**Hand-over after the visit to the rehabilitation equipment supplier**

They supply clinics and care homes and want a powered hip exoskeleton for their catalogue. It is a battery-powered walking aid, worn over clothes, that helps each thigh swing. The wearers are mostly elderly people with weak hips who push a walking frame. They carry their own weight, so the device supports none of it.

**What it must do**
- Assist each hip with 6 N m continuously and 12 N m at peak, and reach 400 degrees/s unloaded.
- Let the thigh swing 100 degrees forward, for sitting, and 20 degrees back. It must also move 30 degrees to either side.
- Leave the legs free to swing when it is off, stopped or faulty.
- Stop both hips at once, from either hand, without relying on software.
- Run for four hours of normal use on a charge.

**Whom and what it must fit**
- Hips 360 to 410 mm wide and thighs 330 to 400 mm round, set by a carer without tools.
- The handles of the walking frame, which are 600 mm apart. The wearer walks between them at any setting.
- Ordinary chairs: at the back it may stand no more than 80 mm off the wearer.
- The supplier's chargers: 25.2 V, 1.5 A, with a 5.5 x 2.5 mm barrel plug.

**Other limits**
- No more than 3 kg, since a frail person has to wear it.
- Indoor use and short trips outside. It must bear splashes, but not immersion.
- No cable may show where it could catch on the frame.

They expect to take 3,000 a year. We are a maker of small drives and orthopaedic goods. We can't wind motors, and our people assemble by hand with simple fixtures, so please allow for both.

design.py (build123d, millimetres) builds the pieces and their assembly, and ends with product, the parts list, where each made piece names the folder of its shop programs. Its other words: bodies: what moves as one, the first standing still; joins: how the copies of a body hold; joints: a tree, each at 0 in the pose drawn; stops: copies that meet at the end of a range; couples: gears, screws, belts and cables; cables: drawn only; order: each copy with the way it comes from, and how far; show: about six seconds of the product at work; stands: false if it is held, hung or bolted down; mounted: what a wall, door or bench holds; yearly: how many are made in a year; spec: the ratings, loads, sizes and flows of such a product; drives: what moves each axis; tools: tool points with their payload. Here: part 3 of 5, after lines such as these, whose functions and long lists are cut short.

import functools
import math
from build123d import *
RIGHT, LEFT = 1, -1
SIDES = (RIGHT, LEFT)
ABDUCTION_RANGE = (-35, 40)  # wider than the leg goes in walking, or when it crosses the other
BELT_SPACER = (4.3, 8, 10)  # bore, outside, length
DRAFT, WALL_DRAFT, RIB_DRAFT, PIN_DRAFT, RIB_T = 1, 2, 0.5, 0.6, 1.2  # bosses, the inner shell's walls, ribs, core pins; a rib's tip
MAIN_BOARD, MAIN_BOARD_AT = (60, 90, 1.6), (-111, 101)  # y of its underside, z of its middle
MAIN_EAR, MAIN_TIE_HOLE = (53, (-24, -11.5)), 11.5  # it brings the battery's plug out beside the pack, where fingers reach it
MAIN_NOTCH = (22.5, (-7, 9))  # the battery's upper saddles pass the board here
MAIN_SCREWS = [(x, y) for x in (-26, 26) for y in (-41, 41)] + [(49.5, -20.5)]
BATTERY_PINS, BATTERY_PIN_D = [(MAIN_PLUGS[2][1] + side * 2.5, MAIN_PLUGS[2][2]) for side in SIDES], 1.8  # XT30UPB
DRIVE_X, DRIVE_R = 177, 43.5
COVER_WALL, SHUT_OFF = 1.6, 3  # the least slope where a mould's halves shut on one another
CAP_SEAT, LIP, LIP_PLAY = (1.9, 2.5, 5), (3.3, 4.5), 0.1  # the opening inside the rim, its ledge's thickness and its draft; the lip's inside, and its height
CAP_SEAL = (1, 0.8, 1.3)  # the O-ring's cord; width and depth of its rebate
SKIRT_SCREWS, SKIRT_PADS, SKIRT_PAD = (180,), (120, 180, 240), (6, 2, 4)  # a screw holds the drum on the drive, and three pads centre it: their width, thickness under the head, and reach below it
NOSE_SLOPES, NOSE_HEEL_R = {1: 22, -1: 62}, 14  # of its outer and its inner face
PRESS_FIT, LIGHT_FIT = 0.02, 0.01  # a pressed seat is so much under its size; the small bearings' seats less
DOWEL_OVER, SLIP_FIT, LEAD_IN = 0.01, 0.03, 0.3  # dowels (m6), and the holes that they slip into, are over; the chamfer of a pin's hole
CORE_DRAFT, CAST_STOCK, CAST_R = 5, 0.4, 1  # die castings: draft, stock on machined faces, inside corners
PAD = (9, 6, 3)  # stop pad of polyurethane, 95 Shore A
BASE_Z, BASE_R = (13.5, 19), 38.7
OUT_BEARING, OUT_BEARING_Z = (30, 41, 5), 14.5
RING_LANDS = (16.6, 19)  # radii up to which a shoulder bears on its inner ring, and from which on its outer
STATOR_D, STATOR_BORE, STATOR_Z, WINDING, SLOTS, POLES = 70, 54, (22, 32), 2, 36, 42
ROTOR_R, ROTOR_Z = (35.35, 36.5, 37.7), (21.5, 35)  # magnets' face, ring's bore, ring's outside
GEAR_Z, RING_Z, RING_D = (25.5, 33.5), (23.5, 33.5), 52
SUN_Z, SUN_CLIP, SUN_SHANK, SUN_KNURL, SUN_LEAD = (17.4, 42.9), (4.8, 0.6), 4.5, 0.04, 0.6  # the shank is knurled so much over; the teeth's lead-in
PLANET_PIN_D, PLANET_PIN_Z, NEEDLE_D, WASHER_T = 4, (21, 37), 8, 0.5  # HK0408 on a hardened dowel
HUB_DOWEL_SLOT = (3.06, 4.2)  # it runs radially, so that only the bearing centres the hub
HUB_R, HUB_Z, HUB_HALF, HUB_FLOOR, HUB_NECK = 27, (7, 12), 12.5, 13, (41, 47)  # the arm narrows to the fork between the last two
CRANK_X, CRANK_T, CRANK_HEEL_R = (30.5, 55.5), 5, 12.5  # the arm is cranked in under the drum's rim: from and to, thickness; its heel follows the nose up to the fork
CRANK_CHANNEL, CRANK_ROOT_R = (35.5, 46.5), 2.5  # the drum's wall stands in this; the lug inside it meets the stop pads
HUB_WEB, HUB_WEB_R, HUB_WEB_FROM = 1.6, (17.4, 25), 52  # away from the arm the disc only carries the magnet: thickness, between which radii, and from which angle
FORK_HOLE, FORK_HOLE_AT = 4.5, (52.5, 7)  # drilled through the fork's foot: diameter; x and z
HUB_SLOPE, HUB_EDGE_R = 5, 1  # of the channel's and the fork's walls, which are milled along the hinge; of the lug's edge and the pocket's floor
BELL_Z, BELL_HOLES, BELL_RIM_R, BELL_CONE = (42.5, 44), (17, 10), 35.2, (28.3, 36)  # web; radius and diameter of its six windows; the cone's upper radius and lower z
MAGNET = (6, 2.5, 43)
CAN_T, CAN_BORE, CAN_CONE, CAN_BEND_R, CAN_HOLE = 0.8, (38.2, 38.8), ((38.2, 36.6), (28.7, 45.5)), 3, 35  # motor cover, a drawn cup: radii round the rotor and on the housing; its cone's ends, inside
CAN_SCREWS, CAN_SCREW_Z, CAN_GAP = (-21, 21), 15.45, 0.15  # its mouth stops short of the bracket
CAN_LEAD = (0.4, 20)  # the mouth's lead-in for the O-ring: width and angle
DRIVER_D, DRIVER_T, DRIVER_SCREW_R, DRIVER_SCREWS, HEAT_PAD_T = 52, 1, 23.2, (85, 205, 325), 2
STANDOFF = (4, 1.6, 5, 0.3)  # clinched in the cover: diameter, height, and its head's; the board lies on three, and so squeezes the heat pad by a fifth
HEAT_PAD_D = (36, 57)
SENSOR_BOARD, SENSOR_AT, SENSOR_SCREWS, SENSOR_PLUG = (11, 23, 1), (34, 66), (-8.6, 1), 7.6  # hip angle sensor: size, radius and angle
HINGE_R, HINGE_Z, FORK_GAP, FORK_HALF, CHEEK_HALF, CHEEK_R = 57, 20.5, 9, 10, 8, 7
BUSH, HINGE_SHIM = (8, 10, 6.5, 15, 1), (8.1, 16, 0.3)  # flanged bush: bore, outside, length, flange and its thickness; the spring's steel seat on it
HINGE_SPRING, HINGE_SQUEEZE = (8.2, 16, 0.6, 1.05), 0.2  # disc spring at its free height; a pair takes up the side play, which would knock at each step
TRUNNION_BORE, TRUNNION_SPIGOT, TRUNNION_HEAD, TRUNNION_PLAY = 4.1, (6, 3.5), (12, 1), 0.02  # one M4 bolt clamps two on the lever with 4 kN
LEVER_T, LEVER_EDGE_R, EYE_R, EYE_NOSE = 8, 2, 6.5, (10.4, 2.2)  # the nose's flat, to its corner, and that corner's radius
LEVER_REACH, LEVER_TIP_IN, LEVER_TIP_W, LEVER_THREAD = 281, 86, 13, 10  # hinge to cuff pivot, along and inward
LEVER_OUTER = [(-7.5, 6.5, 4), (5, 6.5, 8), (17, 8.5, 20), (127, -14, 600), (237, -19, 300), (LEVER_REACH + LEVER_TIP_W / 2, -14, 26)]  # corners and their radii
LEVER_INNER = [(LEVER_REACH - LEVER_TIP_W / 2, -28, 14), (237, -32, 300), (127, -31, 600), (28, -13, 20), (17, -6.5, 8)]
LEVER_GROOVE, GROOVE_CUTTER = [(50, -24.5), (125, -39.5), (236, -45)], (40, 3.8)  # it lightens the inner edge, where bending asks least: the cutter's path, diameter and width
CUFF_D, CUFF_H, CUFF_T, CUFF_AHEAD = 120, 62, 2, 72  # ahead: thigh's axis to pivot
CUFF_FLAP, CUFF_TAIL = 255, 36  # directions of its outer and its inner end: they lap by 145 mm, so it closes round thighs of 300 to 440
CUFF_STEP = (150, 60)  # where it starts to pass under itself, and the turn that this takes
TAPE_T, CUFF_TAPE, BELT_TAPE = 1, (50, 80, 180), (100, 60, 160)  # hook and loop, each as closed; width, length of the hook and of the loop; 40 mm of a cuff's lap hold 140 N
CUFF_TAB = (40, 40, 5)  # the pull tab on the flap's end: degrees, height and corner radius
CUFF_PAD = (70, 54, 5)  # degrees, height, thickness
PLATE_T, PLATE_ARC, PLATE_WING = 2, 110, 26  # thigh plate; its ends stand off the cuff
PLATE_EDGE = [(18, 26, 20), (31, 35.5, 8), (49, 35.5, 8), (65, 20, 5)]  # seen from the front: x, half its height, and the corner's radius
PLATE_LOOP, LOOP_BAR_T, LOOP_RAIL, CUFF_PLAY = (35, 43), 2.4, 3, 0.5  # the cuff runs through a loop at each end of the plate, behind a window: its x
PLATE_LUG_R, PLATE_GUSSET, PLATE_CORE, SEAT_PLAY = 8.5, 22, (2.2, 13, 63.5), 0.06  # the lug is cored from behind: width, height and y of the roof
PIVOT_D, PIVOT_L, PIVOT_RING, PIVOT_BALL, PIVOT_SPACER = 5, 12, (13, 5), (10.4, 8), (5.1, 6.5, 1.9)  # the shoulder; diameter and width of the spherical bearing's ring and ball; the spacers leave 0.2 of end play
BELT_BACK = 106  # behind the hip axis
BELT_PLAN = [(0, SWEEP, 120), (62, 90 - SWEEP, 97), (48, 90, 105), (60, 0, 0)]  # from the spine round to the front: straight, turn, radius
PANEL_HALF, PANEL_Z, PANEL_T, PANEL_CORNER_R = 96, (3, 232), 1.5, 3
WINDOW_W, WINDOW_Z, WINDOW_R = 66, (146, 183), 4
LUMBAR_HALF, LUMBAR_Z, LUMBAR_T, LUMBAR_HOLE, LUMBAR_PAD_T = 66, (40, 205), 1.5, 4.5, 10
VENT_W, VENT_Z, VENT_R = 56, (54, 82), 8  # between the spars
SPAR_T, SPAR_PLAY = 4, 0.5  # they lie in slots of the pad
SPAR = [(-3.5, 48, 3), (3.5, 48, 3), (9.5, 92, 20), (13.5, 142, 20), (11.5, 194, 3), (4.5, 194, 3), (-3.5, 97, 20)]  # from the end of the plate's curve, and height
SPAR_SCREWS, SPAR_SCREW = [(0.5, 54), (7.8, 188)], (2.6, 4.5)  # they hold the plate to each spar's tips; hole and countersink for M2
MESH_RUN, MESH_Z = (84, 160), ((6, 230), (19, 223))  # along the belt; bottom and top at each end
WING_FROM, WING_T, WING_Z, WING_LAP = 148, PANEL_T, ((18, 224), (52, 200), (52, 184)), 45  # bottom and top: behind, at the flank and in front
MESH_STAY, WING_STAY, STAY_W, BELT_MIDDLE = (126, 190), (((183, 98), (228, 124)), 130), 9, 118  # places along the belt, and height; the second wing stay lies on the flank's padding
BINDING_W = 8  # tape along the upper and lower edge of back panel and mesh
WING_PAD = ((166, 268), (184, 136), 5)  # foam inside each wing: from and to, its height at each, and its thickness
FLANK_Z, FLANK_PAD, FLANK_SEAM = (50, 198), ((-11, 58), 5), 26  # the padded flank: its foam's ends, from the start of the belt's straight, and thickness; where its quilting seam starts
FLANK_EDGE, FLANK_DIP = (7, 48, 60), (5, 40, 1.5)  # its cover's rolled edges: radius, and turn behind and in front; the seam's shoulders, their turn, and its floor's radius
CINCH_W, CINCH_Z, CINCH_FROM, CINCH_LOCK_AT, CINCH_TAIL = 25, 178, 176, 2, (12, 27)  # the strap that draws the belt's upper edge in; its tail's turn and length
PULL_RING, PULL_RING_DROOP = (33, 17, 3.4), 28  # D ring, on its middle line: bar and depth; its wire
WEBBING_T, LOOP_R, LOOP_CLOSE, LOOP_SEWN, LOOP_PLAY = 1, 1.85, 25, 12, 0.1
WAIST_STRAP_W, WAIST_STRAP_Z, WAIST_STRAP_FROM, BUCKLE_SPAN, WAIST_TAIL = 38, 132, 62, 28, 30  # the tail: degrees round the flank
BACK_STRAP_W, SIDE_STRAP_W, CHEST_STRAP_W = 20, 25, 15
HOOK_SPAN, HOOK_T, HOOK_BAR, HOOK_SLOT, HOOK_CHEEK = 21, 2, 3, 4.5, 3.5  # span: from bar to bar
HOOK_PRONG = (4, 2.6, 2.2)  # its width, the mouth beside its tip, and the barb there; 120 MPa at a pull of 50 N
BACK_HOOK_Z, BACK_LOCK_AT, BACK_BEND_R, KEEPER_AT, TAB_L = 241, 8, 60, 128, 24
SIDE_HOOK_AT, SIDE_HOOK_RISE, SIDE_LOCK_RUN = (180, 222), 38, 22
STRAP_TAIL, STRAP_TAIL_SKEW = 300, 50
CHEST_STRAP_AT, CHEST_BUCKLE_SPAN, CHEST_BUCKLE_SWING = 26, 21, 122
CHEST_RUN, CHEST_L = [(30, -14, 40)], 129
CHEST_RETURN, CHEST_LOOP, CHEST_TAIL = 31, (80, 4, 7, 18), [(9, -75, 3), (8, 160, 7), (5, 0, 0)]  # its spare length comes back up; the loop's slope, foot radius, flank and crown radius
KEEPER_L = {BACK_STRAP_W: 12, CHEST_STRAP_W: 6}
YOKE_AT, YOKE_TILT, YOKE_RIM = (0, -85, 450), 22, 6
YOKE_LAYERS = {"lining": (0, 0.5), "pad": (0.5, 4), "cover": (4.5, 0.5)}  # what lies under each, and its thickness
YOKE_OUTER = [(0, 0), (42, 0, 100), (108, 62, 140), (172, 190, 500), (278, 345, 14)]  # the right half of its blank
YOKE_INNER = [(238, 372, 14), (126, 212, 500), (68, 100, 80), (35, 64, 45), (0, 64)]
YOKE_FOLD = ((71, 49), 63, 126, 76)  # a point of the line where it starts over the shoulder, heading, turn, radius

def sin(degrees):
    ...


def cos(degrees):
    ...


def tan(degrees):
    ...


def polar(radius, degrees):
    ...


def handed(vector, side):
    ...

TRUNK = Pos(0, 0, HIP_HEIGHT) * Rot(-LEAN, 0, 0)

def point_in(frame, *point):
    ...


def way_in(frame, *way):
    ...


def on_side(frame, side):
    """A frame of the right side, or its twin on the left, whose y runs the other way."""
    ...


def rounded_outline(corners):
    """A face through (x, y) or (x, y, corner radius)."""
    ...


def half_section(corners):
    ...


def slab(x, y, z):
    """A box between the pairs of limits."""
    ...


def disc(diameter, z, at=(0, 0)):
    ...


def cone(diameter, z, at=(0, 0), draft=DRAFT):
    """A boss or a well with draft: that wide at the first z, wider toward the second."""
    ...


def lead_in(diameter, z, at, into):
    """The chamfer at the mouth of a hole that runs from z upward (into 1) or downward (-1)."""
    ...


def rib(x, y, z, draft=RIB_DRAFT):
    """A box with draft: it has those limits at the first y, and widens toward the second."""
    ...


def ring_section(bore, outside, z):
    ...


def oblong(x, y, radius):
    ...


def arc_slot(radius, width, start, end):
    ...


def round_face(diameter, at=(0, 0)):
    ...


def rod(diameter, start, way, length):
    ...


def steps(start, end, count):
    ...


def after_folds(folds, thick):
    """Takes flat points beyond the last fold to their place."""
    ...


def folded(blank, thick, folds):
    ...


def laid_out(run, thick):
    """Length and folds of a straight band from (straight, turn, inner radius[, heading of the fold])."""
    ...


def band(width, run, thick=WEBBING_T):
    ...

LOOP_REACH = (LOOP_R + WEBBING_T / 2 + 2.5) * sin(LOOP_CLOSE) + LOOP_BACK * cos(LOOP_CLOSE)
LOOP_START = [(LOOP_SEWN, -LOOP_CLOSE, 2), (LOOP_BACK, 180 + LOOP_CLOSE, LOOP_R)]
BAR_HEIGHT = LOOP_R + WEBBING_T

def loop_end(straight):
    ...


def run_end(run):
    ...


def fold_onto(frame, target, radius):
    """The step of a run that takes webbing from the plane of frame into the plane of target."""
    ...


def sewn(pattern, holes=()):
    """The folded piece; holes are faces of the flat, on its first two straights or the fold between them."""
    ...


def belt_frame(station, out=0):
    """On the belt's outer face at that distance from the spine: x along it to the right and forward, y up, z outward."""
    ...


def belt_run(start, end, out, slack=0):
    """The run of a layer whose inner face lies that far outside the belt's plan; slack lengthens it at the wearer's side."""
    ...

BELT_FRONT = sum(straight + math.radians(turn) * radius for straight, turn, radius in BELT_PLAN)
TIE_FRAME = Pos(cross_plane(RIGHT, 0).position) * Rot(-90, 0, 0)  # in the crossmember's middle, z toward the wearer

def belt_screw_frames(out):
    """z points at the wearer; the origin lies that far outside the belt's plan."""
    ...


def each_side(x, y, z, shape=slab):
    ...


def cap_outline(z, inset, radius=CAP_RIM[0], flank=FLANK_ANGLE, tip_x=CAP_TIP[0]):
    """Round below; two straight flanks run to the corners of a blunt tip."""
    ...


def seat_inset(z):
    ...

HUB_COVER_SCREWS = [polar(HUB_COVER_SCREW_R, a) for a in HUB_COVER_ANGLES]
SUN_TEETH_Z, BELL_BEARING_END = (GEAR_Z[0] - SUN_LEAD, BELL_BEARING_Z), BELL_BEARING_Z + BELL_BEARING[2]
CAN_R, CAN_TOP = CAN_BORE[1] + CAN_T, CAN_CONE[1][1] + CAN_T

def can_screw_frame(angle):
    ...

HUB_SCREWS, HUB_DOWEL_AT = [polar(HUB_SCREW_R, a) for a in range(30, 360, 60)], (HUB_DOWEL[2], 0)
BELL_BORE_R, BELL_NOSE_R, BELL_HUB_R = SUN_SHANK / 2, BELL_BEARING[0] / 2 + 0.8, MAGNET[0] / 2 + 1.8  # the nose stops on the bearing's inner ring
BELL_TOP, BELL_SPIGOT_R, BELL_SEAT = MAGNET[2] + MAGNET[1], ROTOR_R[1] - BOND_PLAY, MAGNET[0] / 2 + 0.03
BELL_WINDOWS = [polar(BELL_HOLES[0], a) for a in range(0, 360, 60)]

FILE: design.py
def bell_casting():
    """It is parted at the flange on which the rotor's ring stops."""
    (under, over), (crown, waist), nose, rim, flange, stock = BELL_Z, BELL_CONE, BELL_BEARING_END - CAST_STOCK, STATOR_Z[1], ROTOR_Z[1], CAST_STOCK
    lean = lambda high: high * tan(CORE_DRAFT)
    bore, seat = BELL_BORE_R - stock, BELL_SEAT - stock
    section = [(bore, nose), (BELL_HUB_R, nose), (BELL_HUB_R + lean(under - nose), under, CAST_R), (crown, under, 2), (BELL_RIM_R - lean(waist - rim), waist, 2), (BELL_RIM_R, rim),
               (BELL_SPIGOT_R + stock / 2, rim), (BELL_SPIGOT_R + stock / 2 + lean(flange - rim), flange - stock), (ROTOR_R[2], flange - stock), (ROTOR_R[2] - 0.1, flange + 0.8), (crown + 0.6, over, 3),
               (BELL_HUB_R + lean(BELL_TOP - over), over, CAST_R), (BELL_HUB_R, BELL_TOP), (seat, BELL_TOP), (seat - lean(MAGNET[1]), MAGNET[2] + stock), (bore - lean(MAGNET[2] - nose), MAGNET[2] + stock)]
    with BuildPart() as casting:
        revolve(Plane.XZ * rounded_outline(section), Axis.Z)
        add([cone(BELL_HOLES[1], (over, under), at, 2 * CORE_DRAFT) for at in BELL_WINDOWS], mode=Mode.SUBTRACT)
    return casting.part


BELL_BORE_SECTION = [(0, BELL_BEARING_END - 1), (BELL_HUB_R + 1, BELL_BEARING_END - 1), (BELL_HUB_R + 1, BELL_BEARING_END + 0.5), (BELL_NOSE_R, BELL_BEARING_END + 0.5), (BELL_NOSE_R, BELL_BEARING_END),
                     (BELL_BORE_R, BELL_BEARING_END, LEAD_IN), (BELL_BORE_R, MAGNET[2]), (BELL_SEAT, MAGNET[2]), (BELL_SEAT, BELL_TOP), (0, BELL_TOP)]


def make_rotor_bell():
    with BuildPart() as bell:
        add(bell_casting())
        revolve(half_section(BELL_BORE_SECTION), Axis.Z, mode=Mode.SUBTRACT)  # nose, bore, and the seat of the encoder's magnet
        revolve(ring_section(2 * BELL_SPIGOT_R, 2 * DRIVE_R, (STATOR_Z[1], ROTOR_Z[1])), Axis.Z, mode=Mode.SUBTRACT)
    return bell.part


DRIVER_HOLES = [polar(DRIVER_SCREW_R, a) for a in DRIVER_SCREWS]
DRIVER_Z = CAN_TOP + STANDOFF[1]
CAN_MOUTH = [(CAN_BORE[1] + CAN_LEAD[0], BASE_Z[0] + CAN_GAP), (CAN_BORE[1], BASE_Z[0] + CAN_GAP + CAN_LEAD[0] / tan(CAN_LEAD[1]))]

def can_body(thick, mouth=CAN_MOUTH[0][1]):
    """What lies within the cup's inner face, or that far outside it."""
    (waist, skirt), ((_, low), (crown, top)), step = CAN_BORE, CAN_CONE, (BASE_Z[1] + 1, BASE_Z[1] + 4)
    ease, slope = (math.degrees(math.atan2(*run)) for run in ((skirt - waist, step[1] - step[0]), (waist - crown, top - low)))
    corners = [(0, mouth), (skirt + thick, mouth), (skirt + thick, step[0] + thick * tan(ease / 2), CAN_BEND_R + thick), (waist + thick, step[1] + thick * tan(ease / 2), 2 * CAN_BEND_R - thick),
               (waist + thick, low + thick * tan(slope / 2), CAN_BEND_R + thick), (crown + thick * tan(45 - slope / 2), top + thick, CAN_BEND_R + thick), (0, top + thick)]
    return Solid.revolve(Plane.XZ * rounded_outline(corners), 360, Axis.Z)


def can_holes():
    """Frame on the outside, and diameter: for the parts under the driver board, the standoffs and the screws."""
    return [(Pos(0, 0, CAN_TOP), CAN_HOLE)] + [(Pos(*at, CAN_TOP), STANDOFF[0] - 2 * PRESS_FIT) for at in DRIVER_HOLES] + [(can_screw_frame(a), 2.4) for a in CAN_SCREWS + SKIRT_SCREWS]


def make_motor_cover():  # shuts the motor in, carries the driver board and cools it
    with BuildPart() as cover:
        add(can_body(CAN_T))
        add(can_body(0), mode=Mode.SUBTRACT)
        revolve(half_section([(0, CAN_MOUTH[0][1]), *CAN_MOUTH, (0, CAN_MOUTH[1][1])]), Axis.Z, mode=Mode.SUBTRACT)
        add([frame * disc(d, (-2, 1)) for frame, d in can_holes()], mode=Mode.SUBTRACT)
    return cover.part


def heat_pad_outline():
    return (round_face(HEAT_PAD_D[1]) - round_face(HEAT_PAD_D[0])).face().cut(*(round_face(STANDOFF[0] + 0.4, at) for at in DRIVER_HOLES)).face()


def make_heat_pad():
    with BuildPart() as pad:
        extrude(heat_pad_outline(), HEAT_PAD_T, (0, 0, 1))
    return pad.part


FORK_END, FORK_TOP, HUB_PILOT = HINGE_R + CHEEK_HALF, HINGE_Z + CHEEK_HALF, OUT_BEARING[0] + SLIP_FIT
RAMP_FRAME = Pos(HINGE_R, 0, HINGE_Z) * Rot(0, -ABDUCTION_RANGE[0], 0) * Pos(0, 0, -EYE_R)  # swung in, the lever lies flat on this face


def hub_outline():
    """As seen along the hip's axis."""
    flank = [(0, HUB_HALF), (HUB_NECK[0], HUB_HALF, 6), (HUB_NECK[1], FORK_HALF, 6), (FORK_END + 1, FORK_HALF)]
    with BuildSketch() as outline:
        Circle(HUB_R)
        add(rounded_outline([(x, -y, *radius) for x, y, *radius in flank] + flank[::-1]))
        fillet(outline.vertices().filter_by(lambda v: abs(math.hypot(v.X, v.Y) - HUB_R) < 1e-3 and abs(abs(v.Y) - HUB_HALF) < 1e-3), 4)
    return outline.sketch.face()


def hub_profile():
    """Corners of the hub's outer side, as seen along the hinge."""
    lean = lambda high: high * tan(HUB_SLOPE)
    return [(CRANK_CHANNEL[0], HUB_Z[1], HUB_EDGE_R), (CRANK_CHANNEL[0] + lean(HUB_Z[1] - CRANK_T), CRANK_T, CRANK_ROOT_R), (CRANK_CHANNEL[1], CRANK_T, CRANK_ROOT_R),
            (CRANK_CHANNEL[1] + lean(FORK_TOP - CRANK_T), FORK_TOP, CHEEK_R), (FORK_END - lean(CHEEK_HALF), FORK_TOP, CHEEK_R), (FORK_END, HINGE_Z)]


def across_hub(corners, half=DRIVE_R):
    return Solid.extrude(Plane.XZ.offset(-half) * rounded_outline(corners), (0, -2 * half, 0))


def hub_body():
    rise = FORK_END - CRANK_X[1]
    inner = [(FORK_END - 0.2, (rise - 0.2) * tan(NOSE_SLOPES[-1]), 8), (CRANK_X[1], 0, CRANK_HEEL_R), (CRANK_X[0] + 0.4, 0, 1.5), (CRANK_X[0], HUB_Z[0], 1.5), (-DRIVE_R, HUB_Z[0]), (-DRIVE_R, HUB_Z[1])]
    return Solid.extrude(Pos(0, 0, -1) * hub_outline(), (0, 0, FORK_TOP + 2)) & across_hub(hub_profile() + inner)


def fork_gap():
    """Between the cheeks. Its floor and its ramp are the lever's two stops."""
    knee = HINGE_R + ((HINGE_Z - HUB_FLOOR) * cos(ABDUCTION_RANGE[0]) - EYE_R) / sin(-ABDUCTION_RANGE[0])
    floor = [(CRANK_CHANNEL[1], HUB_FLOOR), (knee, HUB_FLOOR), tuple(point_in(RAMP_FRAME, 15, 0, 0))[::2], (FORK_END + 2, FORK_TOP + 1), (CRANK_CHANNEL[1], FORK_TOP + 1)]
    with BuildPart() as gap:
        add(across_hub(floor, FORK_GAP / 2))
        fillet(gap.edges().filter_by(lambda edge: abs(edge.center().Y) > 1 and edge.center().Z < HUB_FLOOR + 0.1), LEVER_EDGE_R)
    return gap.part


def hub_web():
    (inner, outer), floor = HUB_WEB_R, HUB_Z[0] + HUB_WEB
    with BuildPart() as pocket:
        extrude(Pos(0, 0, floor) * arc_slot((inner + outer) / 2, outer - inner, HUB_WEB_FROM, 360 - HUB_WEB_FROM), HUB_Z[1] - floor, (0, 0, 1))
        fillet(pocket.edges().group_by(Axis.Z)[0], HUB_EDGE_R)
    return pocket.part


def fork_hole():
    """It runs along the hinge and leaves the fork's foot a closed tube, since the drive's torque twists the foot between the cheeks."""
    x, z = FORK_HOLE_AT
    return rod(FORK_HOLE, (x, -HUB_HALF, z), (0, 1, 0), 2 * HUB_HALF)


def hub_dowel_slot():
    with BuildSketch() as slot:
        with Locations(HUB_DOWEL_AT):
            SlotOverall(*HUB_DOWEL_SLOT[::-1])
    return slot.sketch.face()


def make_output_hub():
    """A flange on the carrier, whose rim clamps the bearing's inner ring; an arm that is cranked round the drum's rim; and the fork of the abduction hinge."""
    with BuildPart() as hub:
        add(hub_body())
        revolve(half_section([(HUB_PILOT / 2, HUB_Z[1]), (RING_LANDS[0], HUB_Z[1]), (RING_LANDS[0], OUT_BEARING_Z), (HUB_PILOT / 2, OUT_BEARING_Z, LEAD_IN)]), Axis.Z)
        add([fork_gap(), hub_web(), fork_hole()], mode=Mode.SUBTRACT)
        add([disc(3.2, HUB_Z, at) for at in HUB_SCREWS] + [disc(2, HUB_Z, at) for at in HUB_COVER_SCREWS], mode=Mode.SUBTRACT)  # the latter M2
        extrude(Pos(0, 0, HUB_Z[0]) * hub_dowel_slot(), HUB_Z[1] - HUB_Z[0], (0, 0, 1), mode=Mode.SUBTRACT)
        add(rod(BUSH[1], (HINGE_R, -FORK_HALF, HINGE_Z), (0, 1, 0), 2 * FORK_HALF), mode=Mode.SUBTRACT)
        add([bush_frame(side) * lead_in(BUSH[1], 0, (0, 0), -1) for side in SIDES], mode=Mode.SUBTRACT)
    return hub.part


def bush_frame(side):
    """On a cheek's outer face, z outward."""
    return Pos(HINGE_R, side * FORK_HALF, HINGE_Z) * Rot(-side * 90, 0, 0)


def make_stop_pad():
    with BuildPart() as pad:
        Box(*PAD, align=(Align.CENTER, Align.CENTER, Align.MIN))
    return pad.part


# ================================================================ boards
def board(outline, thick, holes, hole_d):
    with BuildPart() as bare:
        extrude(outline, thick, (0, 0, 1))
        add([disc(hole_d, (0, thick), at) for at in holes], mode=Mode.SUBTRACT)
    return bare.part


def make_main_board():
    (wide, high, thick), (reach, (low, top)) = MAIN_BOARD, MAIN_EAR
    x, y = wide / 2, high / 2
    inside, (below, above) = MAIN_NOTCH
    flank = [(x, below, 1), (inside, below, 1), (inside, above, 1), (x, above, 1), (x, y, 3)]
    outline = rounded_outline([(-x, -y, 3), (x, -y, 3), (x, low, 1), (reach, low, 2), (reach, top, 2), (x, top, 1), *flank, *((-across, *rest) for across, *rest in flank[::-1])])
    holes = [round_face(BATTERY_PIN_D, at) for at in BATTERY_PINS] + [round_face(MAIN_TIE_HOLE, (0, TIE_FRAME.position.Z - MAIN_BOARD_AT[1]))]
    return board(outline.cut(*holes).face(), thick, MAIN_SCREWS, 2.4)


def make_driver_board():
    return board(round_face(DRIVER_D), DRIVER_T, DRIVER_HOLES, 2.2)


def make_sensor_board():
    wide, long, thick = SENSOR_BOARD
    return board(oblong((-wide / 2, wide / 2), (-long / 2, long / 2), 2), thick, [(0, y) for y in SENSOR_SCREWS], 2.2)


# ================================================================ thigh levers and cuffs
def lever_outline():
    swung, drop = Rot(0, 0, -ABDUCTION_RANGE[1]), HINGE_Z - HUB_FLOOR  # swung out, the nose lies flat on the fork's floor, out to 8.1 from the hinge
    heel = (EYE_R - drop * cos(ABDUCTION_RANGE[1])) / sin(ABDUCTION_RANGE[1])
    nose = [(*tuple(point_in(swung, x, -drop, 0))[:2], radius) for x, radius in ((heel, 6), (-EYE_NOSE[0], EYE_NOSE[1]))]
    tip = [(LEVER_REACH + LEVER_TIP_W / 2, -LEVER_TIP_IN), (LEVER_REACH - LEVER_TIP_W / 2, -LEVER_TIP_IN)]
    return rounded_outline([*LEVER_OUTER, *tip, *LEVER_INNER, *nose])


def make_thigh_lever():  # flat, so that one piece serves both legs
    with BuildPart() as lever:
        extrude(lever_outline(), LEVER_T / 2, both=True)
        rims = lever.edges().filter_by(lambda e: abs(e.center().Z) > LEVER_T / 4 and e.center().Y > 1 - LEVER_TIP_IN)
        fillet(rims, LEVER_EDGE_R)
        with BuildSketch():
            for start, end in zip(LEVER_GROOVE, LEVER_GROOVE[1:]):
                SlotCenterPoint((Vector(start) + Vector(end)) / 2, end, GROOVE_CUTTER[0])
        extrude(amount=GROOVE_CUTTER[1] / 2, both=True, mode=Mode.SUBTRACT)
        add(disc(TRUNNION_SPIGOT[0], (-LEVER_T, LEVER_T)), mode=Mode.SUBTRACT)
        add([rod(d, (LEVER_REACH, -LEVER_TIP_IN, 0), (0, 1, 0), depth) for d, depth in ((4, LEVER_THREAD), (3.3, LEVER_THREAD + 2.5))], mode=Mode.SUBTRACT)  # M4
    return lever.part


SPRING_SEAT = FORK_HALF + BUSH[4] + HINGE_SHIM[2]  # from the lever's middle
TRUNNION_Z = (LEVER_T / 2 - TRUNNION_SPIGOT[1], LEVER_T / 2, SPRING_SEAT + HINGE_SPRING[3] - HINGE_SQUEEZE)  # tip, shoulder and head
TRUNNION_END, TRUNNION_R = TRUNNION_Z[2] + TRUNNION_HEAD[1], [(d - TRUNNION_PLAY) / 2 for d in (TRUNNION_SPIGOT[0], BUSH[0])]
TRUNNION_SECTION = [(TRUNNION_BORE / 2, TRUNNION_Z[0]), (TRUNNION_R[0], TRUNNION_Z[0], 0.5), (TRUNNION_R[0], TRUNNION_Z[1]), (TRUNNION_R[1], TRUNNION_Z[1], 0.1), (TRUNNION_R[1], TRUNNION_Z[2]),
                    (TRUNNION_HEAD[0] / 2, TRUNNION_Z[2]), (TRUNNION_HEAD[0] / 2, TRUNNION_END), (TRUNNION_BORE / 2, TRUNNION_END)]


def make_hinge_trunnion():  # its clamped shoulder carries the hip's torque into the lever
    with BuildPart() as trunnion:
        revolve(half_section(TRUNNION_SECTION), Axis.Z)
    return trunnion.part


def plate_edges(radius, wing):
    """The plate's curve at that radius, with a straight wing at each end; and the wings' tips."""
    half = PLATE_ARC / 2
    arc = Edge.make_three_point_arc(*(polar(radius, a) for a in steps(90 - half, 90 + half, 2)))
    tips = [arc @ 0 - arc % 0 * wing, arc @ 1 + arc % 1 * wing]
    return [arc, Edge.make_line(arc @ 0, tips[0]), Edge.make_line(arc @ 1, tips[1])], tips


def behind_plate():
    edges, tips = plate_edges(CUFF_D / 2, PLATE_WING)
    corner = plate_edges(CUFF_D / 2 + PLATE_T, PLATE_WING)[1][0]
    right = [tips[0], corner, Vector(CUFF_D, corner.Y), Vector(CUFF_D, -CUFF_D)]
    rest = Wire.make_polygon(right + [handed(point, LEFT) for point in right[::-1]], close=False)
    return Pos(0, 0, -CUFF_D) * Solid.extrude(Face(Wire(edges + rest.edges())), (0, 0, 2 * CUFF_D))


def loop_shapes(rail, radius):
    """What lies outside that radius at each loop, as high as the cuff and those rails; it draws forward."""
    high = CUFF_H / 2 + CUFF_PLAY / 2 + rail
    return [shape - disc(2 * radius, (-CUFF_H, CUFF_H)) for shape in each_side(PLATE_LOOP, (CUFF_D / 4 + 3, CUFF_D / 2), (-high, high), functools.partial(rib, draft=SHUT_OFF))]


def plate_lug():
    """The bearing's eye, on a gusset."""
    foot, top, half = CUFF_D / 2 - 2, CUFF_AHEAD + PLATE_LUG_R, PIVOT_RING[1] / 2 - PLATE_LUG_R * tan(SHUT_OFF)
    flare, tip = (top - foot) * tan(WALL_DRAFT), PLATE_LUG_R - 0.3
    profiles = [(half, SHUT_OFF, [(foot, -PLATE_LUG_R - flare), (top, -PLATE_LUG_R, tip), (top, PLATE_LUG_R, tip), (foot, PLATE_LUG_R + flare)]),
                (PLATE_T / 2 - 0.3, DRAFT, [(foot, -PLATE_GUSSET - 5), (CUFF_AHEAD, -PLATE_LUG_R + 1), (CUFF_AHEAD, PLATE_LUG_R - 1), (foot, PLATE_GUSSET + 5)])]
    return [Solid.extrude(Plane.YZ.offset(-20) * rounded_outline(corners), (40, 0, 0)) & rib((-x, x), (top, foot), (-CUFF_H, CUFF_H), draft) for x, draft, corners in profiles]


def thigh_plate_outside():
    edges, tips = plate_edges(CUFF_D / 2 + PLATE_T, PLATE_WING + 3)
    corners = [*PLATE_EDGE, *((x, -z, r) for x, z, r in PLATE_EDGE[::-1])]
    outline = Plane.XZ.offset(-CUFF_D / 4) * rounded_outline(corners + [(-x, -z, r) for x, z, r in corners])
    edge = Solid.make_loft([Pos(0, y - CUFF_D / 4) * outline.outer_wire().offset_2d((CUFF_D / 3 - y) * tan(DRAFT)) for y in (0, CUFF_AHEAD)], ruled=True)
    with BuildPart() as outside:
        extrude(Face(Wire([*edges, Edge.make_line(*tips)])), CUFF_H, both=True)
        add(edge, mode=Mode.INTERSECT)
        add(plate_lug())
        add(loop_shapes(0, CUFF_D / 2 - CUFF_T - CUFF_PLAY), mode=Mode.SUBTRACT)
    return outside.part


def thigh_plate_hollow():
    wide, high, roof = PLATE_CORE
    with BuildPart() as hollow:
        add(behind_plate())
        add(loop_shapes(LOOP_RAIL, CUFF_D / 2 - CUFF_T - CUFF_PLAY - LOOP_BAR_T), mode=Mode.SUBTRACT)
        add(rib((-wide / 2, wide / 2), (roof, CUFF_D / 2 - 3), (-high / 2, high / 2), DRAFT))
    return hollow.part


def pivot_hole(reach=PIVOT_L):
    return rod(PIVOT_RING[0] + SEAT_PLAY, (PIVOT_RING[1] / 2 + 0.5, CUFF_AHEAD, 0), (-1, 0, 0), reach)


def make_thigh_plate():
    """About the thigh's axis, y forward."""
    with BuildPart() as plate:
        add(thigh_plate_outside())
        add([thigh_plate_hollow(), pivot_hole()], mode=Mode.SUBTRACT)
    return plate.part


LAP_R = CUFF_D / 2 - CUFF_T - TAPE_T  # where hook meets loop
HOOK_ARC, LOOP_ARC = (math.degrees(length / LAP_R) for length in CUFF_TAPE[1:])
CUFF_LAYERS = {  # inner diameter, thickness, height, direction of the middle, and the angle that it spans
    "tab": (CUFF_D, WEBBING_T, CUFF_TAB[1], 270, CUFF_TAB[0]),
    "pad": (CUFF_D - 2 * CUFF_T - 2 * CUFF_PAD[2], CUFF_PAD[2], CUFF_PAD[1], 90, CUFF_PAD[0]),
    "hook": (2 * LAP_R, TAPE_T, CUFF_TAPE[0], CUFF_FLAP + HOOK_ARC / 2, HOOK_ARC),
    "loop": (2 * (LAP_R - TAPE_T), TAPE_T, CUFF_TAPE[0], CUFF_TAIL - LOOP_ARC / 2, LOOP_ARC),
}


def cuff_layer(name):
    bore, thick, high, middle, span = CUFF_LAYERS[name]
    with BuildPart() as layer:
        revolve(Rot(0, 0, middle - span / 2) * ring_section(bore, bore + 2 * thick, (-high / 2, high / 2)), Axis.Z, span)
    return layer.part


CUFF_START = Rot(0, 0, CUFF_FLAP) * Pos(CUFF_D / 2 - CUFF_T, -CUFF_T) * Location(Plane((0, 0, 0), (0, 1, 0), (1, 0, 0)))


def cuff_pattern():
    """From the flap's end round the front, then a tighter turn takes it in under the flap."""
    outer, (start, turn) = CUFF_D / 2 - CUFF_T, CUFF_STEP
    inner = outer - CUFF_T - 2 * TAPE_T
    tight = (inner - outer * cos(turn) - CUFF_T * sin(turn)) / (1 - cos(turn))
    straight = (outer - tight) * sin(turn) - CUFF_T * cos(turn)
    return band(CUFF_H, [(CUFF_T, (CUFF_FLAP - start) % 360 - 360, outer), (CUFF_T, -turn, tight), (straight, start + turn - CUFF_TAIL - 360, inner), (CUFF_T, 0, 0)], CUFF_T)


def make_cuff():
    return cloth(cuff_pattern())


def make_cuff_tab():
    span, high, corner = CUFF_TAB
    half = (CUFF_D + WEBBING_T) / 2 * sin(span / 2)
    with BuildPart() as tab:
        add(cuff_layer("tab"))
        extrude(Plane.XZ * oblong((-half, half), (-high / 2, high / 2), corner), CUFF_D, mode=Mode.INTERSECT)
    return tab.part


def make_cuff_hook_tape():  # sewn inside the flap's end
    return cuff_layer("hook")


def make_cuff_loop_tape():  # sewn outside the other end
    return cuff_layer("loop")


def make_cuff_pad():
    return cuff_layer("pad")


# ================================================================ belt
def back_pattern(half, z, out, thick, corner):
    """A panel that lies evenly about the spine."""
    (_, turn, radius), (straight, _, _) = belt_run(0, half, out)
    length, folds = laid_out([(straight, 2 * turn, radius), (straight, 0, 0)], thick)
    return oblong((0, length), z, corner), thick, folds


def back_frame(half, out):
    return on_side(belt_frame(half, out), LEFT) * Rot(0, 0, 180)


def back_window(pattern):
    """It spans the same angle in each layer."""
    blank, thick, (fold,) = pattern
    middle, half = blank.bounding_box().center().X, WINDOW_W / 2 * (fold[3] + thick / 2) / (BELT_PLAN[0][2] - PANEL_T / 2)
    return oblong((middle - half, middle + half), WINDOW_Z, WINDOW_R)


def back_holes(pattern, half, screw_d):
    """The window, and the holes at the frame's four screws."""
    length = pattern[0].bounding_box().max.X
    screws = [(back_frame(half, 0).inverse() * frame).position for frame in belt_screw_frames(0)[2:]]
    return [back_window(pattern)] + [round_face(screw_d, (x, at.Y)) for at in screws for x in (at.X, length - at.X)]


def panel_pattern():
    pattern = back_pattern(PANEL_HALF, PANEL_Z, -PANEL_T, PANEL_T, PANEL_CORNER_R)
    return pattern, back_holes(pattern, PANEL_HALF, BELT_SPACER[1] + 0.6)


def lumbar_plate_pattern():
    pattern = back_pattern(LUMBAR_HALF, LUMBAR_Z, -PANEL_T - LUMBAR_T, LUMBAR_T, 20)
    middle = pattern[0].bounding_box().center().X
    return pattern, [back_window(pattern), oblong((middle - VENT_W / 2, middle + VENT_W / 2), VENT_Z, VENT_R)]


SPAR_FROM = math.radians(BELT_PLAN[0][1]) * BELT_PLAN[0][2]
SPAR_FRAME = belt_frame(SPAR_FROM, -PANEL_T - LUMBAR_T - SPAR_T / 2)


def spar_screw_frames():
    """On the plate's outer face, z outward."""
    return [on_side(belt_frame(SPAR_FROM, -PANEL_T) * Pos(*at), side) for side in SIDES for at in SPAR_SCREWS]


def lumbar_screws():
    """The mouths of the holes for the belt's screws, and for the spars', in the plate's frame."""
    into = back_frame(LUMBAR_HALF, -PANEL_T - LUMBAR_T).inverse()
    return [[into * frame for frame in frames] for frames in (belt_screw_frames(-PANEL_T - LUMBAR_T), spar_screw_frames())]


def spar_holes():
    return [tuple((SPAR_FRAME.inverse() * frame).position)[:2] for frame in belt_screw_frames(0)[:2]]


def lumbar_pad_pattern():
    pattern = back_pattern(LUMBAR_HALF, (PANEL_Z[0] + 10, PANEL_Z[1] - 8), -PANEL_T - LUMBAR_T - LUMBAR_PAD_T, LUMBAR_PAD_T, 20)
    slot, flank = Face(rounded_outline(SPAR).outer_wire().offset_2d(SPAR_PLAY)), LUMBAR_HALF - SPAR_FROM
    return pattern, [back_window(pattern), Pos(flank, 0) * -slot.mirror(Plane.YZ), Pos(pattern[0].bounding_box().max.X - flank, 0) * slot]


def back_binding_pattern():
    return back_pattern(PANEL_HALF, (0, BINDING_W), 0, WEBBING_T, PANEL_CORNER_R)


def mesh_pattern():
    length, folds = laid_out(belt_run(*MESH_RUN, -PANEL_T - WEBBING_T)[:-1] + [(3, 0, 0)], WEBBING_T)
    (bottom, top), (end_bottom, end_top) = MESH_Z
    return rounded_outline([(0, bottom), (length, end_bottom), (length, end_top), (0, top)]), WEBBING_T, folds


def binding_pattern(upper):
    """From the back panel to the wing."""
    run = belt_run(PANEL_HALF + WEBBING_T, WING_FROM - 2 * WING_T, -PANEL_T)
    length, folds = laid_out([*run[:-1], (WEBBING_T, 0, 0)], WEBBING_T)
    ends = [(x, MESH_Z[0][upper] + (MESH_Z[1][upper] - MESH_Z[0][upper]) * (PANEL_HALF - MESH_RUN[0] + x) / (MESH_RUN[1] - MESH_RUN[0])) for x in (0, length)]
    return rounded_outline(ends + [(x, z - BINDING_W * (2 * upper - 1)) for x, z in ends[::-1]]), WEBBING_T, folds


def wing_pattern(side):
    """The left wing closes over the right one with hook-and-loop."""
    run = belt_run(WING_FROM, BELT_FRONT + WING_LAP, -WING_T, (WING_T + 2 * TAPE_T) * (side == LEFT))
    length, folds = laid_out([(WING_T, *run[0][1:]), *run[1:]], WING_T)
    (bottom, top), (flank_bottom, flank_top), (end_bottom, end_top) = WING_Z
    flank = folds[1][0][0] - 20
    corners = [(0, bottom), (flank, flank_bottom, 120), (length, end_bottom, 25), (length, end_top, 25), (flank, flank_top, 120), (0, top)]
    return rounded_outline([(x, side * y, *r) for x, y, *r in corners]), WING_T, folds


def mirrored(pattern):
    blank, thick, folds = pattern
    return -blank.mirror(Plane.XZ), thick, [((x, -y), -heading, turn, radius) for (x, y), heading, turn, radius in folds]


def stay_pattern(height):
    return oblong((-STAY_W / 2, STAY_W / 2), (-height / 2, height / 2), 2), WEBBING_T, []


def wing_pad_pattern():
    ends, (tall, short), thick = WING_PAD
    (_, *fold), (straight, *_) = belt_run(*ends, -WING_T - thick)
    length, folds = laid_out([(WING_T, *fold), (straight, 0, 0)], thick)
    return rounded_outline([(0, -tall / 2), (length, -short / 2, 15), (length, short / 2, 15), (0, tall / 2)]), thick, folds


FLANK_FROM = sum(straight + math.radians(turn) * radius for straight, turn, radius in BELT_PLAN[:2])
FLANK_FRAME, FLANK_MIDDLE = belt_frame(FLANK_FROM), sum(FLANK_Z) / 2
FLANK_COVER_FRAME = FLANK_FRAME * Pos(FLANK_PAD[0][0], FLANK_MIDDLE, FLANK_PAD[1] - FLANK_EDGE[0]) * Rot(0, -FLANK_EDGE[1], 0) * Pos(-2, 0, FLANK_EDGE[0])


def flank_pad_outline():  # it leaves room for the cinch's lock and its tab
    (rear, front), (low, high), notch = FLANK_PAD[0], FLANK_Z, (CINCH_LOCK_AT + HOOK_SPAN + TAB_L + 1, CINCH_Z - CINCH_W / 2 - HOOK_CHEEK - 2)
    return rounded_outline([(rear, low, 2), (front, low, 2), (front, high, 2), (notch[0], high, 2), (*notch, 2), (rear, notch[1], 2)])


def flank_cover_pattern():
    """Two padded rolls with a quilting seam between them. The rear edge stays open, as a pocket for the cinch."""
    ((rear, front), _), (edge, behind, ahead), (shoulder, dip, floor) = FLANK_PAD, FLANK_EDGE, FLANK_DIP
    seam = 2 * ((shoulder + floor + WEBBING_T) * sin(dip) + cos(dip))
    return band(FLANK_Z[1] - FLANK_Z[0], [(2, -behind, edge), (FLANK_SEAM - rear, -dip, shoulder), (1, 2 * dip, floor), (1, -dip, shoulder), (front - FLANK_SEAM - seam, -ahead, edge), (2, 0, 0)])


CINCH_FRAME, CINCH_LOCK_FRAME = belt_frame(CINCH_FROM) * Pos(-WING_T, CINCH_Z), FLANK_FRAME * Pos(CINCH_LOCK_AT, CINCH_Z)
CINCH_RUN = [(WING_T, *belt_run(CINCH_FROM, FLANK_FROM, 0)[0][1:]), *loop_end(CINCH_LOCK_AT)[:2], (1, CINCH_TAIL[0], 20)]
PULL_RING_FRAME = CINCH_FRAME * run_end(CINCH_RUN + [(CINCH_TAIL[1], 0, 0)]) * Pos(0, 0, -LOOP_R) * Rot(0, -PULL_RING_DROOP, 0)


def cinch_pattern():
    """It is sewn to the wing, runs forward through a ladder lock, and comes back to the ring. Pulled, it gathers the wing by up to 40."""
    return band(CINCH_W, CINCH_RUN + [(straight, -turn, radius) for straight, turn, radius in loop_end(CINCH_TAIL[1])])


WAIST_SLACK, WAIST_EASE = WING_T + 2 * TAPE_T + 0.5, 7.6  # it stands off at the buckle, and passes over the padded flank


def waist_strap_pattern():
    first, second, (last, _, _) = belt_run(WAIST_STRAP_FROM, BELT_FRONT, 0, WAIST_SLACK)
    run = [(first[0] + WAIST_EASE, *first[1:]), second]
    front = point_in(belt_frame(WAIST_STRAP_FROM) * run_end(run), 0, 0, 0).X - BUCKLE_SPAN
    tail = [(front, 180, LOOP_R), (front, WAIST_TAIL, second[2] + WEBBING_T + 2 * LOOP_R), (10, 0, 0)]  # it is pulled to tighten the belt
    return band(WAIST_STRAP_W, run + tail)


def buckle_frame():
    strap = belt_frame(WAIST_STRAP_FROM) * after_folds(waist_strap_pattern()[2][:2], WEBBING_T)
    return Location(Plane((0, point_in(strap, 0, 0, BAR_HEIGHT).Y, WAIST_STRAP_Z), (1, 0, 0), (0, 1, 0)))


def cloth(pattern, holes=()):
    with BuildPart() as piece:
        add(sewn(pattern, holes))
    return piece.part


def make_back_panel():
    return cloth(*panel_pattern())


def make_back_binding():
    return cloth(back_binding_pattern())


def make_lumbar_plate():  # it leads the drives' reaction into the wearer's back
    (belt, spar), (hole, sink) = lumbar_screws(), SPAR_SCREW
    with BuildPart() as plate:
        add(sewn(*lumbar_plate_pattern()))
        add([frame * disc(LUMBAR_HOLE, (-LUMBAR_T - 1, 1)) for frame in belt], mode=Mode.SUBTRACT)
        with Locations(spar):
            CounterSinkHole(hole / 2, sink / 2, LUMBAR_T + 1, 90)
    return plate.part

def make_lumbar_spar():  # bonded and screwed to the plate, under the heads of the belt's screws; the left one lies the other way up
    with BuildPart() as spar:
        extrude(rounded_outline(SPAR), SPAR_T / 2, both=True)
        add([disc(LUMBAR_HOLE, (-SPAR_T, SPAR_T), at) for at in spar_holes()], mode=Mode.SUBTRACT)
        add([disc(2, (-SPAR_T, SPAR_T), at) for at in SPAR_SCREWS], mode=Mode.SUBTRACT)  # M2
    return spar.part


def make_lumbar_pad():
    return cloth(*lumbar_pad_pattern())


def make_right_mesh():
    return cloth(mesh_pattern())


def make_left_mesh():
    return cloth(mirrored(mesh_pattern()))


def make_right_upper_binding():
    return cloth(binding_pattern(True))


def make_left_upper_binding():
    return cloth(mirrored(binding_pattern(True)))


def make_right_lower_binding():
    return cloth(binding_pattern(False))


def make_left_lower_binding():
    return cloth(mirrored(binding_pattern(False)))


def make_right_wing():
    return cloth(wing_pattern(RIGHT))


def make_left_wing():
    return cloth(wing_pattern(LEFT))


TAPE_END = BELT_FRONT + WING_LAP - 3  # each tape stops short of its wing's rounded end


def make_belt_loop_tape():  # sewn outside the right wing
    return cloth(band(BELT_TAPE[0], belt_run(TAPE_END - BELT_TAPE[2], TAPE_END, 0), TAPE_T))


def make_belt_hook_tape():  # sewn inside the left wing
    return cloth(band(BELT_TAPE[0], [(BELT_TAPE[1], 0, 0)], TAPE_T))


def make_mesh_stay():
    return cloth(stay_pattern(MESH_STAY[1]))


def make_wing_stay():
    return cloth(stay_pattern(WING_STAY[1]))


def make_wing_pad():
    return cloth(wing_pad_pattern())


def make_flank_pad():  # the left one lies the other way up
    with BuildPart() as pad:
        extrude(flank_pad_outline(), FLANK_PAD[1] / 2, both=True)
    return pad.part


def make_flank_cover():
    return cloth(flank_cover_pattern())


def make_cinch_strap():
    return cloth(cinch_pattern())


def make_waist_strap():
    return cloth(waist_strap_pattern())


# ================================================================ harness
YOKE_FRAME = Pos(*YOKE_AT) * Rot(90 - YOKE_TILT, 0, 0)
YOKE_TOP = sum(YOKE_LAYERS["cover"])


def yoke_pattern(layer):
    """The right half of the lining, or of the pad and its cover, which lie inside its bound rim."""
    blank, (under, thick) = rounded_outline(YOKE_OUTER + YOKE_INNER), YOKE_LAYERS[layer]
    if under:
        whole = (blank + -blank.mirror(Plane.YZ)).face()
        blank = (Face(whole.outer_wire().offset_2d(-YOKE_RIM)) & Pos(500, 0) * Face.make_rect(1000, 2000)).face()
    point, heading, turn, radius = YOKE_FOLD
    return blank, thick, [(point, heading, -turn, radius + under)]


def yoke_frame(layer):
    return YOKE_FRAME * Pos(0, 0, YOKE_LAYERS[layer][0])


def yoke_layer(layer):
    with BuildPart() as both_halves:
        add(folded(*yoke_pattern(layer)))
        mirror(about=Plane.YZ)
    return both_halves.part


def make_yoke_lining():
    return yoke_layer("lining")


def make_yoke_pad():
    return yoke_layer("pad")


def make_yoke_cover():  # nylon cloth that carries the harness: all three straps are bar-tacked to it, and through to the lining
    return yoke_layer("cover")


def lock_outline(width):
    """Two slots for webbing, either side of a broad middle bar."""
    end, slot = (HOOK_SPAN + HOOK_BAR) / 2, (HOOK_SPAN - HOOK_BAR) / 2
    plate = oblong((-end, end), (-width / 2 - 0.5 - HOOK_CHEEK, width / 2 + 0.5 + HOOK_CHEEK), 2)
    return plate.cut(*(oblong(x, (-width / 2 - 0.5, width / 2 + 0.5), 0.5) for x in ((-slot, HOOK_SLOT - slot), (slot - HOOK_SLOT, slot)))).face()


def hook_outline(width):
    """The strap is sewn into its closed slot. The other is open at one end: its prong slides sideways into the tab's loop, and a barb on the tip keeps it there."""
    (prong, mouth, barb), end, slot, inner = HOOK_PRONG, (HOOK_SPAN + HOOK_BAR) / 2, (HOOK_SPAN - HOOK_BAR) / 2, width / 2 + 0.5
    outer, back, middle = inner + HOOK_CHEEK, -slot - prong, barb + mouth - slot
    corners = [(end, -outer, 2), (end, outer, 2), (back, outer, 2), (back, -outer, 2.5), (barb - slot, -outer, 1), (barb - slot, -inner - 0.5, 1), (-slot, -inner + 0.5, 1), (-slot, inner, 1), (middle, inner, 1), (middle, -outer, 1.5)]
    return rounded_outline(corners).cut(oblong((slot - HOOK_SLOT, slot), (-inner, inner), 1)).face()


def hook(width):
    with BuildPart() as plate:
        extrude(hook_outline(width), HOOK_T / 2, both=True)
    return plate.part


def make_back_hook():
    return hook(BACK_STRAP_W)


def make_side_hook():
    return hook(SIDE_STRAP_W)


def tab_pattern(width):
    return band(width, loop_end(TAB_L))


def make_back_tab():
    return cloth(tab_pattern(BACK_STRAP_W))


def make_side_tab():
    return cloth(tab_pattern(SIDE_STRAP_W))


# Strap frames lie under the webbing at a bar's middle: x along the strap, z away from the wearer.
BACK_HOOK_FRAME = Pos(0, -BELT_BACK - WEBBING_T, BACK_HOOK_Z) * Rot(90, 0, 90)
BACK_LOCK_FRAME = YOKE_FRAME * Pos(0, BACK_LOCK_AT, YOKE_TOP) * Rot(0, 0, 90)
SIDE_HOOK_FRAME = belt_frame(SIDE_HOOK_AT[0]) * Pos(0, SIDE_HOOK_AT[1]) * Rot(0, 0, SIDE_HOOK_RISE)
HOOK_PLACE = Pos(HOOK_SPAN / 2, 0, BAR_HEIGHT)
FAR_BAR = Pos(HOOK_SPAN, 0)


def back_strap_pattern():
    """From the hook through the ladder lock; its tail comes back down through the keeper."""
    start = BACK_HOOK_FRAME * FAR_BAR
    up, turn, radius, _ = step = fold_onto(start, BACK_LOCK_FRAME, BACK_BEND_R)
    last = ((start * run_end([step])).inverse() * BACK_LOCK_FRAME).position.X
    tail = [(last - LOOP_REACH, -turn, radius + WEBBING_T + LOOP_PLAY), (up - KEEPER_AT + 12, 0, 0)]
    return band(BACK_STRAP_W, LOOP_START + [step] + loop_end(last)[:2] + tail)


def make_back_strap():
    return cloth(back_strap_pattern())


def make_keeper(width):
    layers = 2 * WEBBING_T + LOOP_PLAY
    with BuildPart() as keeper:
        extrude(Plane.YZ * oblong((-width / 2 - 2.5, width / 2 + 2.5), (-1.5, layers + 1.5), 1.5), KEEPER_L[width] / 2, both=True)
        add(slab((-7, 7), (-width / 2 - 0.2, width / 2 + 0.2), (0, layers)), mode=Mode.SUBTRACT)
    return keeper.part


SIDE_TURN = [(26, -24, 40, -SIDE_HOOK_RISE)]  # round the ribs
SIDE_LOCK_FRAME = SIDE_HOOK_FRAME * FAR_BAR * run_end(SIDE_TURN + [(SIDE_LOCK_RUN, 0, 0)])


def side_strap_pattern():
    """From the hook through the ladder lock; its loose end hangs down."""
    return band(SIDE_STRAP_W, LOOP_START + SIDE_TURN + [(SIDE_LOCK_RUN, 180, LOOP_R), (20, -180, 1, STRAP_TAIL_SKEW), (STRAP_TAIL, 0, 0)])


FRONT_TURN = [(20, -36, 30)]  # round the chest


def front_strap_pattern():  # from the ladder lock to the yoke's tail
    start, (_, thick, folds) = SIDE_LOCK_FRAME * FAR_BAR, yoke_pattern("cover")
    tail = yoke_frame("cover") * after_folds(folds, thick) * Pos(0, 0, thick)
    return band(SIDE_STRAP_W, LOOP_START + FRONT_TURN + [fold_onto(start * run_end(FRONT_TURN), tail, 20), (48, 0, 0)])


def make_right_side_strap():
    return cloth(side_strap_pattern())


def make_left_side_strap():
    return cloth(mirrored(side_strap_pattern()))


def make_right_front_strap():
    return cloth(front_strap_pattern())


def make_left_front_strap():
    return cloth(mirrored(front_strap_pattern()))


def chest_frame():
    """On the front strap, x hanging down."""
    strap = SIDE_LOCK_FRAME * FAR_BAR * run_end(FRONT_TURN) * Pos(CHEST_STRAP_AT, 0, WEBBING_T)
    down = way_in((TRUNK * strap).inverse(), 0, 0, -1)
    return strap * Rot(0, 0, math.degrees(math.atan2(down.Y, down.X))) * Pos(-SIDE_STRAP_W / 2, 0)


CHEST_BAR = chest_frame() * run_end(CHEST_RUN + [(CHEST_L, 0, 0)])


def chest_buckle_frame(side):
    """The socket hangs on the right, the plug on the left."""
    return on_side(CHEST_BAR, side) * Pos(0, 0, BAR_HEIGHT) * Rot(0, -CHEST_BUCKLE_SWING, 0) * Pos(CHEST_BUCKLE_SPAN, 0) * Rot(0, 0, 90 - 90 * side)


def chest_keeper_frames():
    """One at each foot of the loop."""
    slope, foot, flank, crown = CHEST_LOOP
    lower, span = LOOP_REACH + CHEST_RETURN, 2 * ((foot + crown + WEBBING_T) * sin(slope) + flank * cos(slope))
    return [CHEST_BAR * Pos(-x, 0) for x in (lower - CHEST_TAIL[0][0] / 2, lower + span + CHEST_TAIL[0][0] / 2)]


def chest_strap_pattern():
    """It runs round the buckle's adjusting bar; the spare length lies in a loop between two keepers, and its tail is free."""
    slope, foot, flank, crown = CHEST_LOOP
    return band(CHEST_STRAP_W, CHEST_RUN + loop_end(CHEST_L)[:2] + [(CHEST_RETURN, -slope, foot), (flank, 2 * slope, crown), (flank, -slope, foot)] + CHEST_TAIL)


def make_chest_strap():
    return cloth(chest_strap_pattern())


SCREW_HEADS = {("ISO4762", 2): (3.8, 2), ("ISO4762", 3): (5.5, 3), ("ISO7380", 3): (5.7, 1.65), ("ISO7380", 4): (7.6, 2.2), ("ISO7045", 2): (4, 1.6),
               ("ISO10642", 2): (4.5, 1.25), ("ISO10642", 2.5): (5.6, 1.55), ("TAPPING", 2.2): (4.2, 1.8), ("TAPPING", 2.9): (5.5, 2.4)}


def make_screw(name):
    kind, size = name.split()
    d, length = (float(n) for n in size.lstrip("M").split("x"))
    head, high = SCREW_HEADS[kind, d]
    tip = [(0, -length), (0.3, -length), (d / 2, 0.8 * d - length)] if kind == "TAPPING" else [(0, -length), (d / 2, -length, 0.12 * d)]
    if kind == "ISO10642":
        top, crown = 0, [(d / 2, -high), (head / 2, 0)]
    elif kind == "ISO4762":
        top, crown = high, [(d / 2, 0), (head / 2, 0), (head / 2, high, 0.1 * d)]
    else:
        top, crown = high, [(d / 2, 0), (head / 2, 0), (head / 2, 0.2 * high), (0.42 * head, 0.62 * high), (0.25 * head, high)]
    with BuildPart() as screw:
        revolve(half_section(tip + crown + [(0, top)]), Axis.Z)
        with BuildSketch(Plane.XY.offset(top)):
            if kind in ("TAPPING", "ISO7045"):
                Rectangle(0.5 * head, 0.2 * d)
                Rectangle(0.2 * d, 0.5 * head)
            else:
                RegularPolygon(0.37 * d, 6)
        extrude(amount=-0.6 * high, mode=Mode.SUBTRACT)
    return screw.part


def turned(section):
    with BuildPart() as part:
        revolve(half_section(section), Axis.Z)
    return part.part


def make_ring(bore, outside, high):
    """Shims, washers, linings, sleeves and ring magnets."""
    return turned([(bore / 2, 0), (outside / 2, 0), (outside / 2, high), (bore / 2, high)])


def make_pin(diameter, length):
    return turned([(0, 0), (diameter / 2, 0, 0.08 * diameter), (diameter / 2, length, 0.08 * diameter), (0, length)])


def make_dowel(diameter, length):
    return make_pin(diameter + DOWEL_OVER, length)


def make_inner_ring(bearing):
    bore, outside, wide = bearing
    land = bore / 2 + 0.16 * (outside - bore)
    return turned([(bore / 2, 0, 0.15), (land, 0), (land, wide), (bore / 2, wide, 0.15)])


def make_outer_ring(bearing):
    """With its balls and seals."""
    bore, outside, wide = bearing
    seal, land = bore / 2 + 0.16 * (outside - bore) + 0.05, outside / 2 - 0.14 * (outside - bore)
    return turned([(seal, 0.3), (land, 0.3), (land, 0), (outside / 2, 0, 0.15), (outside / 2, wide, 0.15), (land, wide), (land, wide - 0.3), (seal, wide - 0.3)])


def make_needle_cup():
    wide, lip, race = GEAR_Z[1] - GEAR_Z[0], PLANET_PIN_D / 2 + 0.3, NEEDLE_D / 2 - 0.5
    return turned([(lip, 0), (NEEDLE_D / 2, 0, 0.3), (NEEDLE_D / 2, wide, 0.3), (lip, wide), (lip, wide - 0.5), (race, wide - 0.5), (race, 0.5), (lip, 0.5)])


def make_needles():
    with BuildPart() as needles:
        revolve(ring_section(4.9, 6.25, (0.6, 7.4)), Axis.Z)
        add([disc(1.48, (1.1, 6.9), polar(2.75, a)) for a in range(0, 360, 45)])
    return needles.part


def make_stator():
    with BuildPart() as stator:
        revolve(ring_section(STATOR_BORE, STATOR_D, STATOR_Z), Axis.Z)
        with PolarLocations(STATOR_D / 2 - 3, SLOTS):
            with Locations((0, 0, sum(STATOR_Z) / 2)):
                Box(4.4, 4.4, STATOR_Z[1] - STATOR_Z[0] + 2 * WINDING)  # coils
        with PolarLocations(STATOR_D / 2, SLOTS, 180 / SLOTS):
            with Locations((0, 0, sum(STATOR_Z) / 2)):
                Box(2, 0.8, STATOR_Z[1] - STATOR_Z[0], mode=Mode.SUBTRACT)  # slot mouths
    return stator.part


def make_rotor_ring():
    with BuildPart() as rotor:
        revolve(ring_section(2 * ROTOR_R[1], 2 * ROTOR_R[2], ROTOR_Z), Axis.Z)
        with PolarLocations(ROTOR_R[0] + 0.7, POLES):
            with Locations((0, 0, sum(STATOR_Z) / 2)):
                Box(1.4, 4.4, STATOR_Z[1] - STATOR_Z[0])  # magnets
    return rotor.part


def make_circlip():
    with BuildPart() as clip:
        with BuildSketch():
            with Locations((0, 0.2)):
                Circle(3.3)
            with Locations((0, -3.2)):
                Rectangle(4.2, 2.4)
                Rectangle(0.8, 4, mode=Mode.SUBTRACT)
            Circle(SUN_CLIP[0] / 2, mode=Mode.SUBTRACT)
            with Locations((-1.25, -3.6), (1.25, -3.6)):
                Circle(0.5, mode=Mode.SUBTRACT)
        extrude(amount=SUN_CLIP[1])
    return clip.part


def make_disc_spring(bore, outside, thick, high):
    return turned([(outside / 2, 0), (outside / 2, thick), (bore / 2, high), (bore / 2, high - thick)])


def make_pivot_ring():
    outside, wide = PIVOT_RING
    with BuildPart() as ring:
        Cylinder(outside / 2, wide)
        Sphere(PIVOT_BALL[0] / 2 + 0.02, mode=Mode.SUBTRACT)
    return ring.part


def make_pivot_ball():
    across, wide = PIVOT_BALL
    with BuildPart() as ball:
        Sphere(across / 2)
        revolve(ring_section(PIVOT_D + 0.02, 2 * across, (-wide / 2, wide / 2)), Axis.Z, mode=Mode.INTERSECT)
    return ball.part


def make_nut(thread, flats, high):
    with BuildPart() as nut:
        with BuildSketch():
            RegularPolygon(flats / 2, 6, major_radius=False)
            Circle(thread / 2, mode=Mode.SUBTRACT)
        extrude(amount=high)
    return nut.part


def make_o_ring(bore, cord):
    with BuildPart() as ring:
        Torus((bore + cord) / 2, cord / 2)
    return ring.part


def make_cap_seal():
    cord, wide, deep = CAP_SEAL
    z = -deep / 2
    groove = cap_outline(z, seat_inset(z) + LIP_PLAY - wide / 2)
    with BuildPart() as seal:
        with BuildSketch(Plane(groove @ 0, z_dir=groove % 0)):
            Circle(cord / 2)
        sweep(path=groove)
    return seal.part


def make_standoff():
    d, high, head, head_t = STANDOFF
    return turned([(1, -CAN_T - head_t), (head / 2, -CAN_T - head_t), (head / 2, -CAN_T), (d / 2, -CAN_T), (d / 2, high, 0.2), (1, high)])


PHASE_PLACES, THERMISTOR_PLACES = [(0.9, y) for y in (-1.7, 0, 1.7)], [(-1.2, y) for y in (-0.9, 0.9)]  # in the lead seal
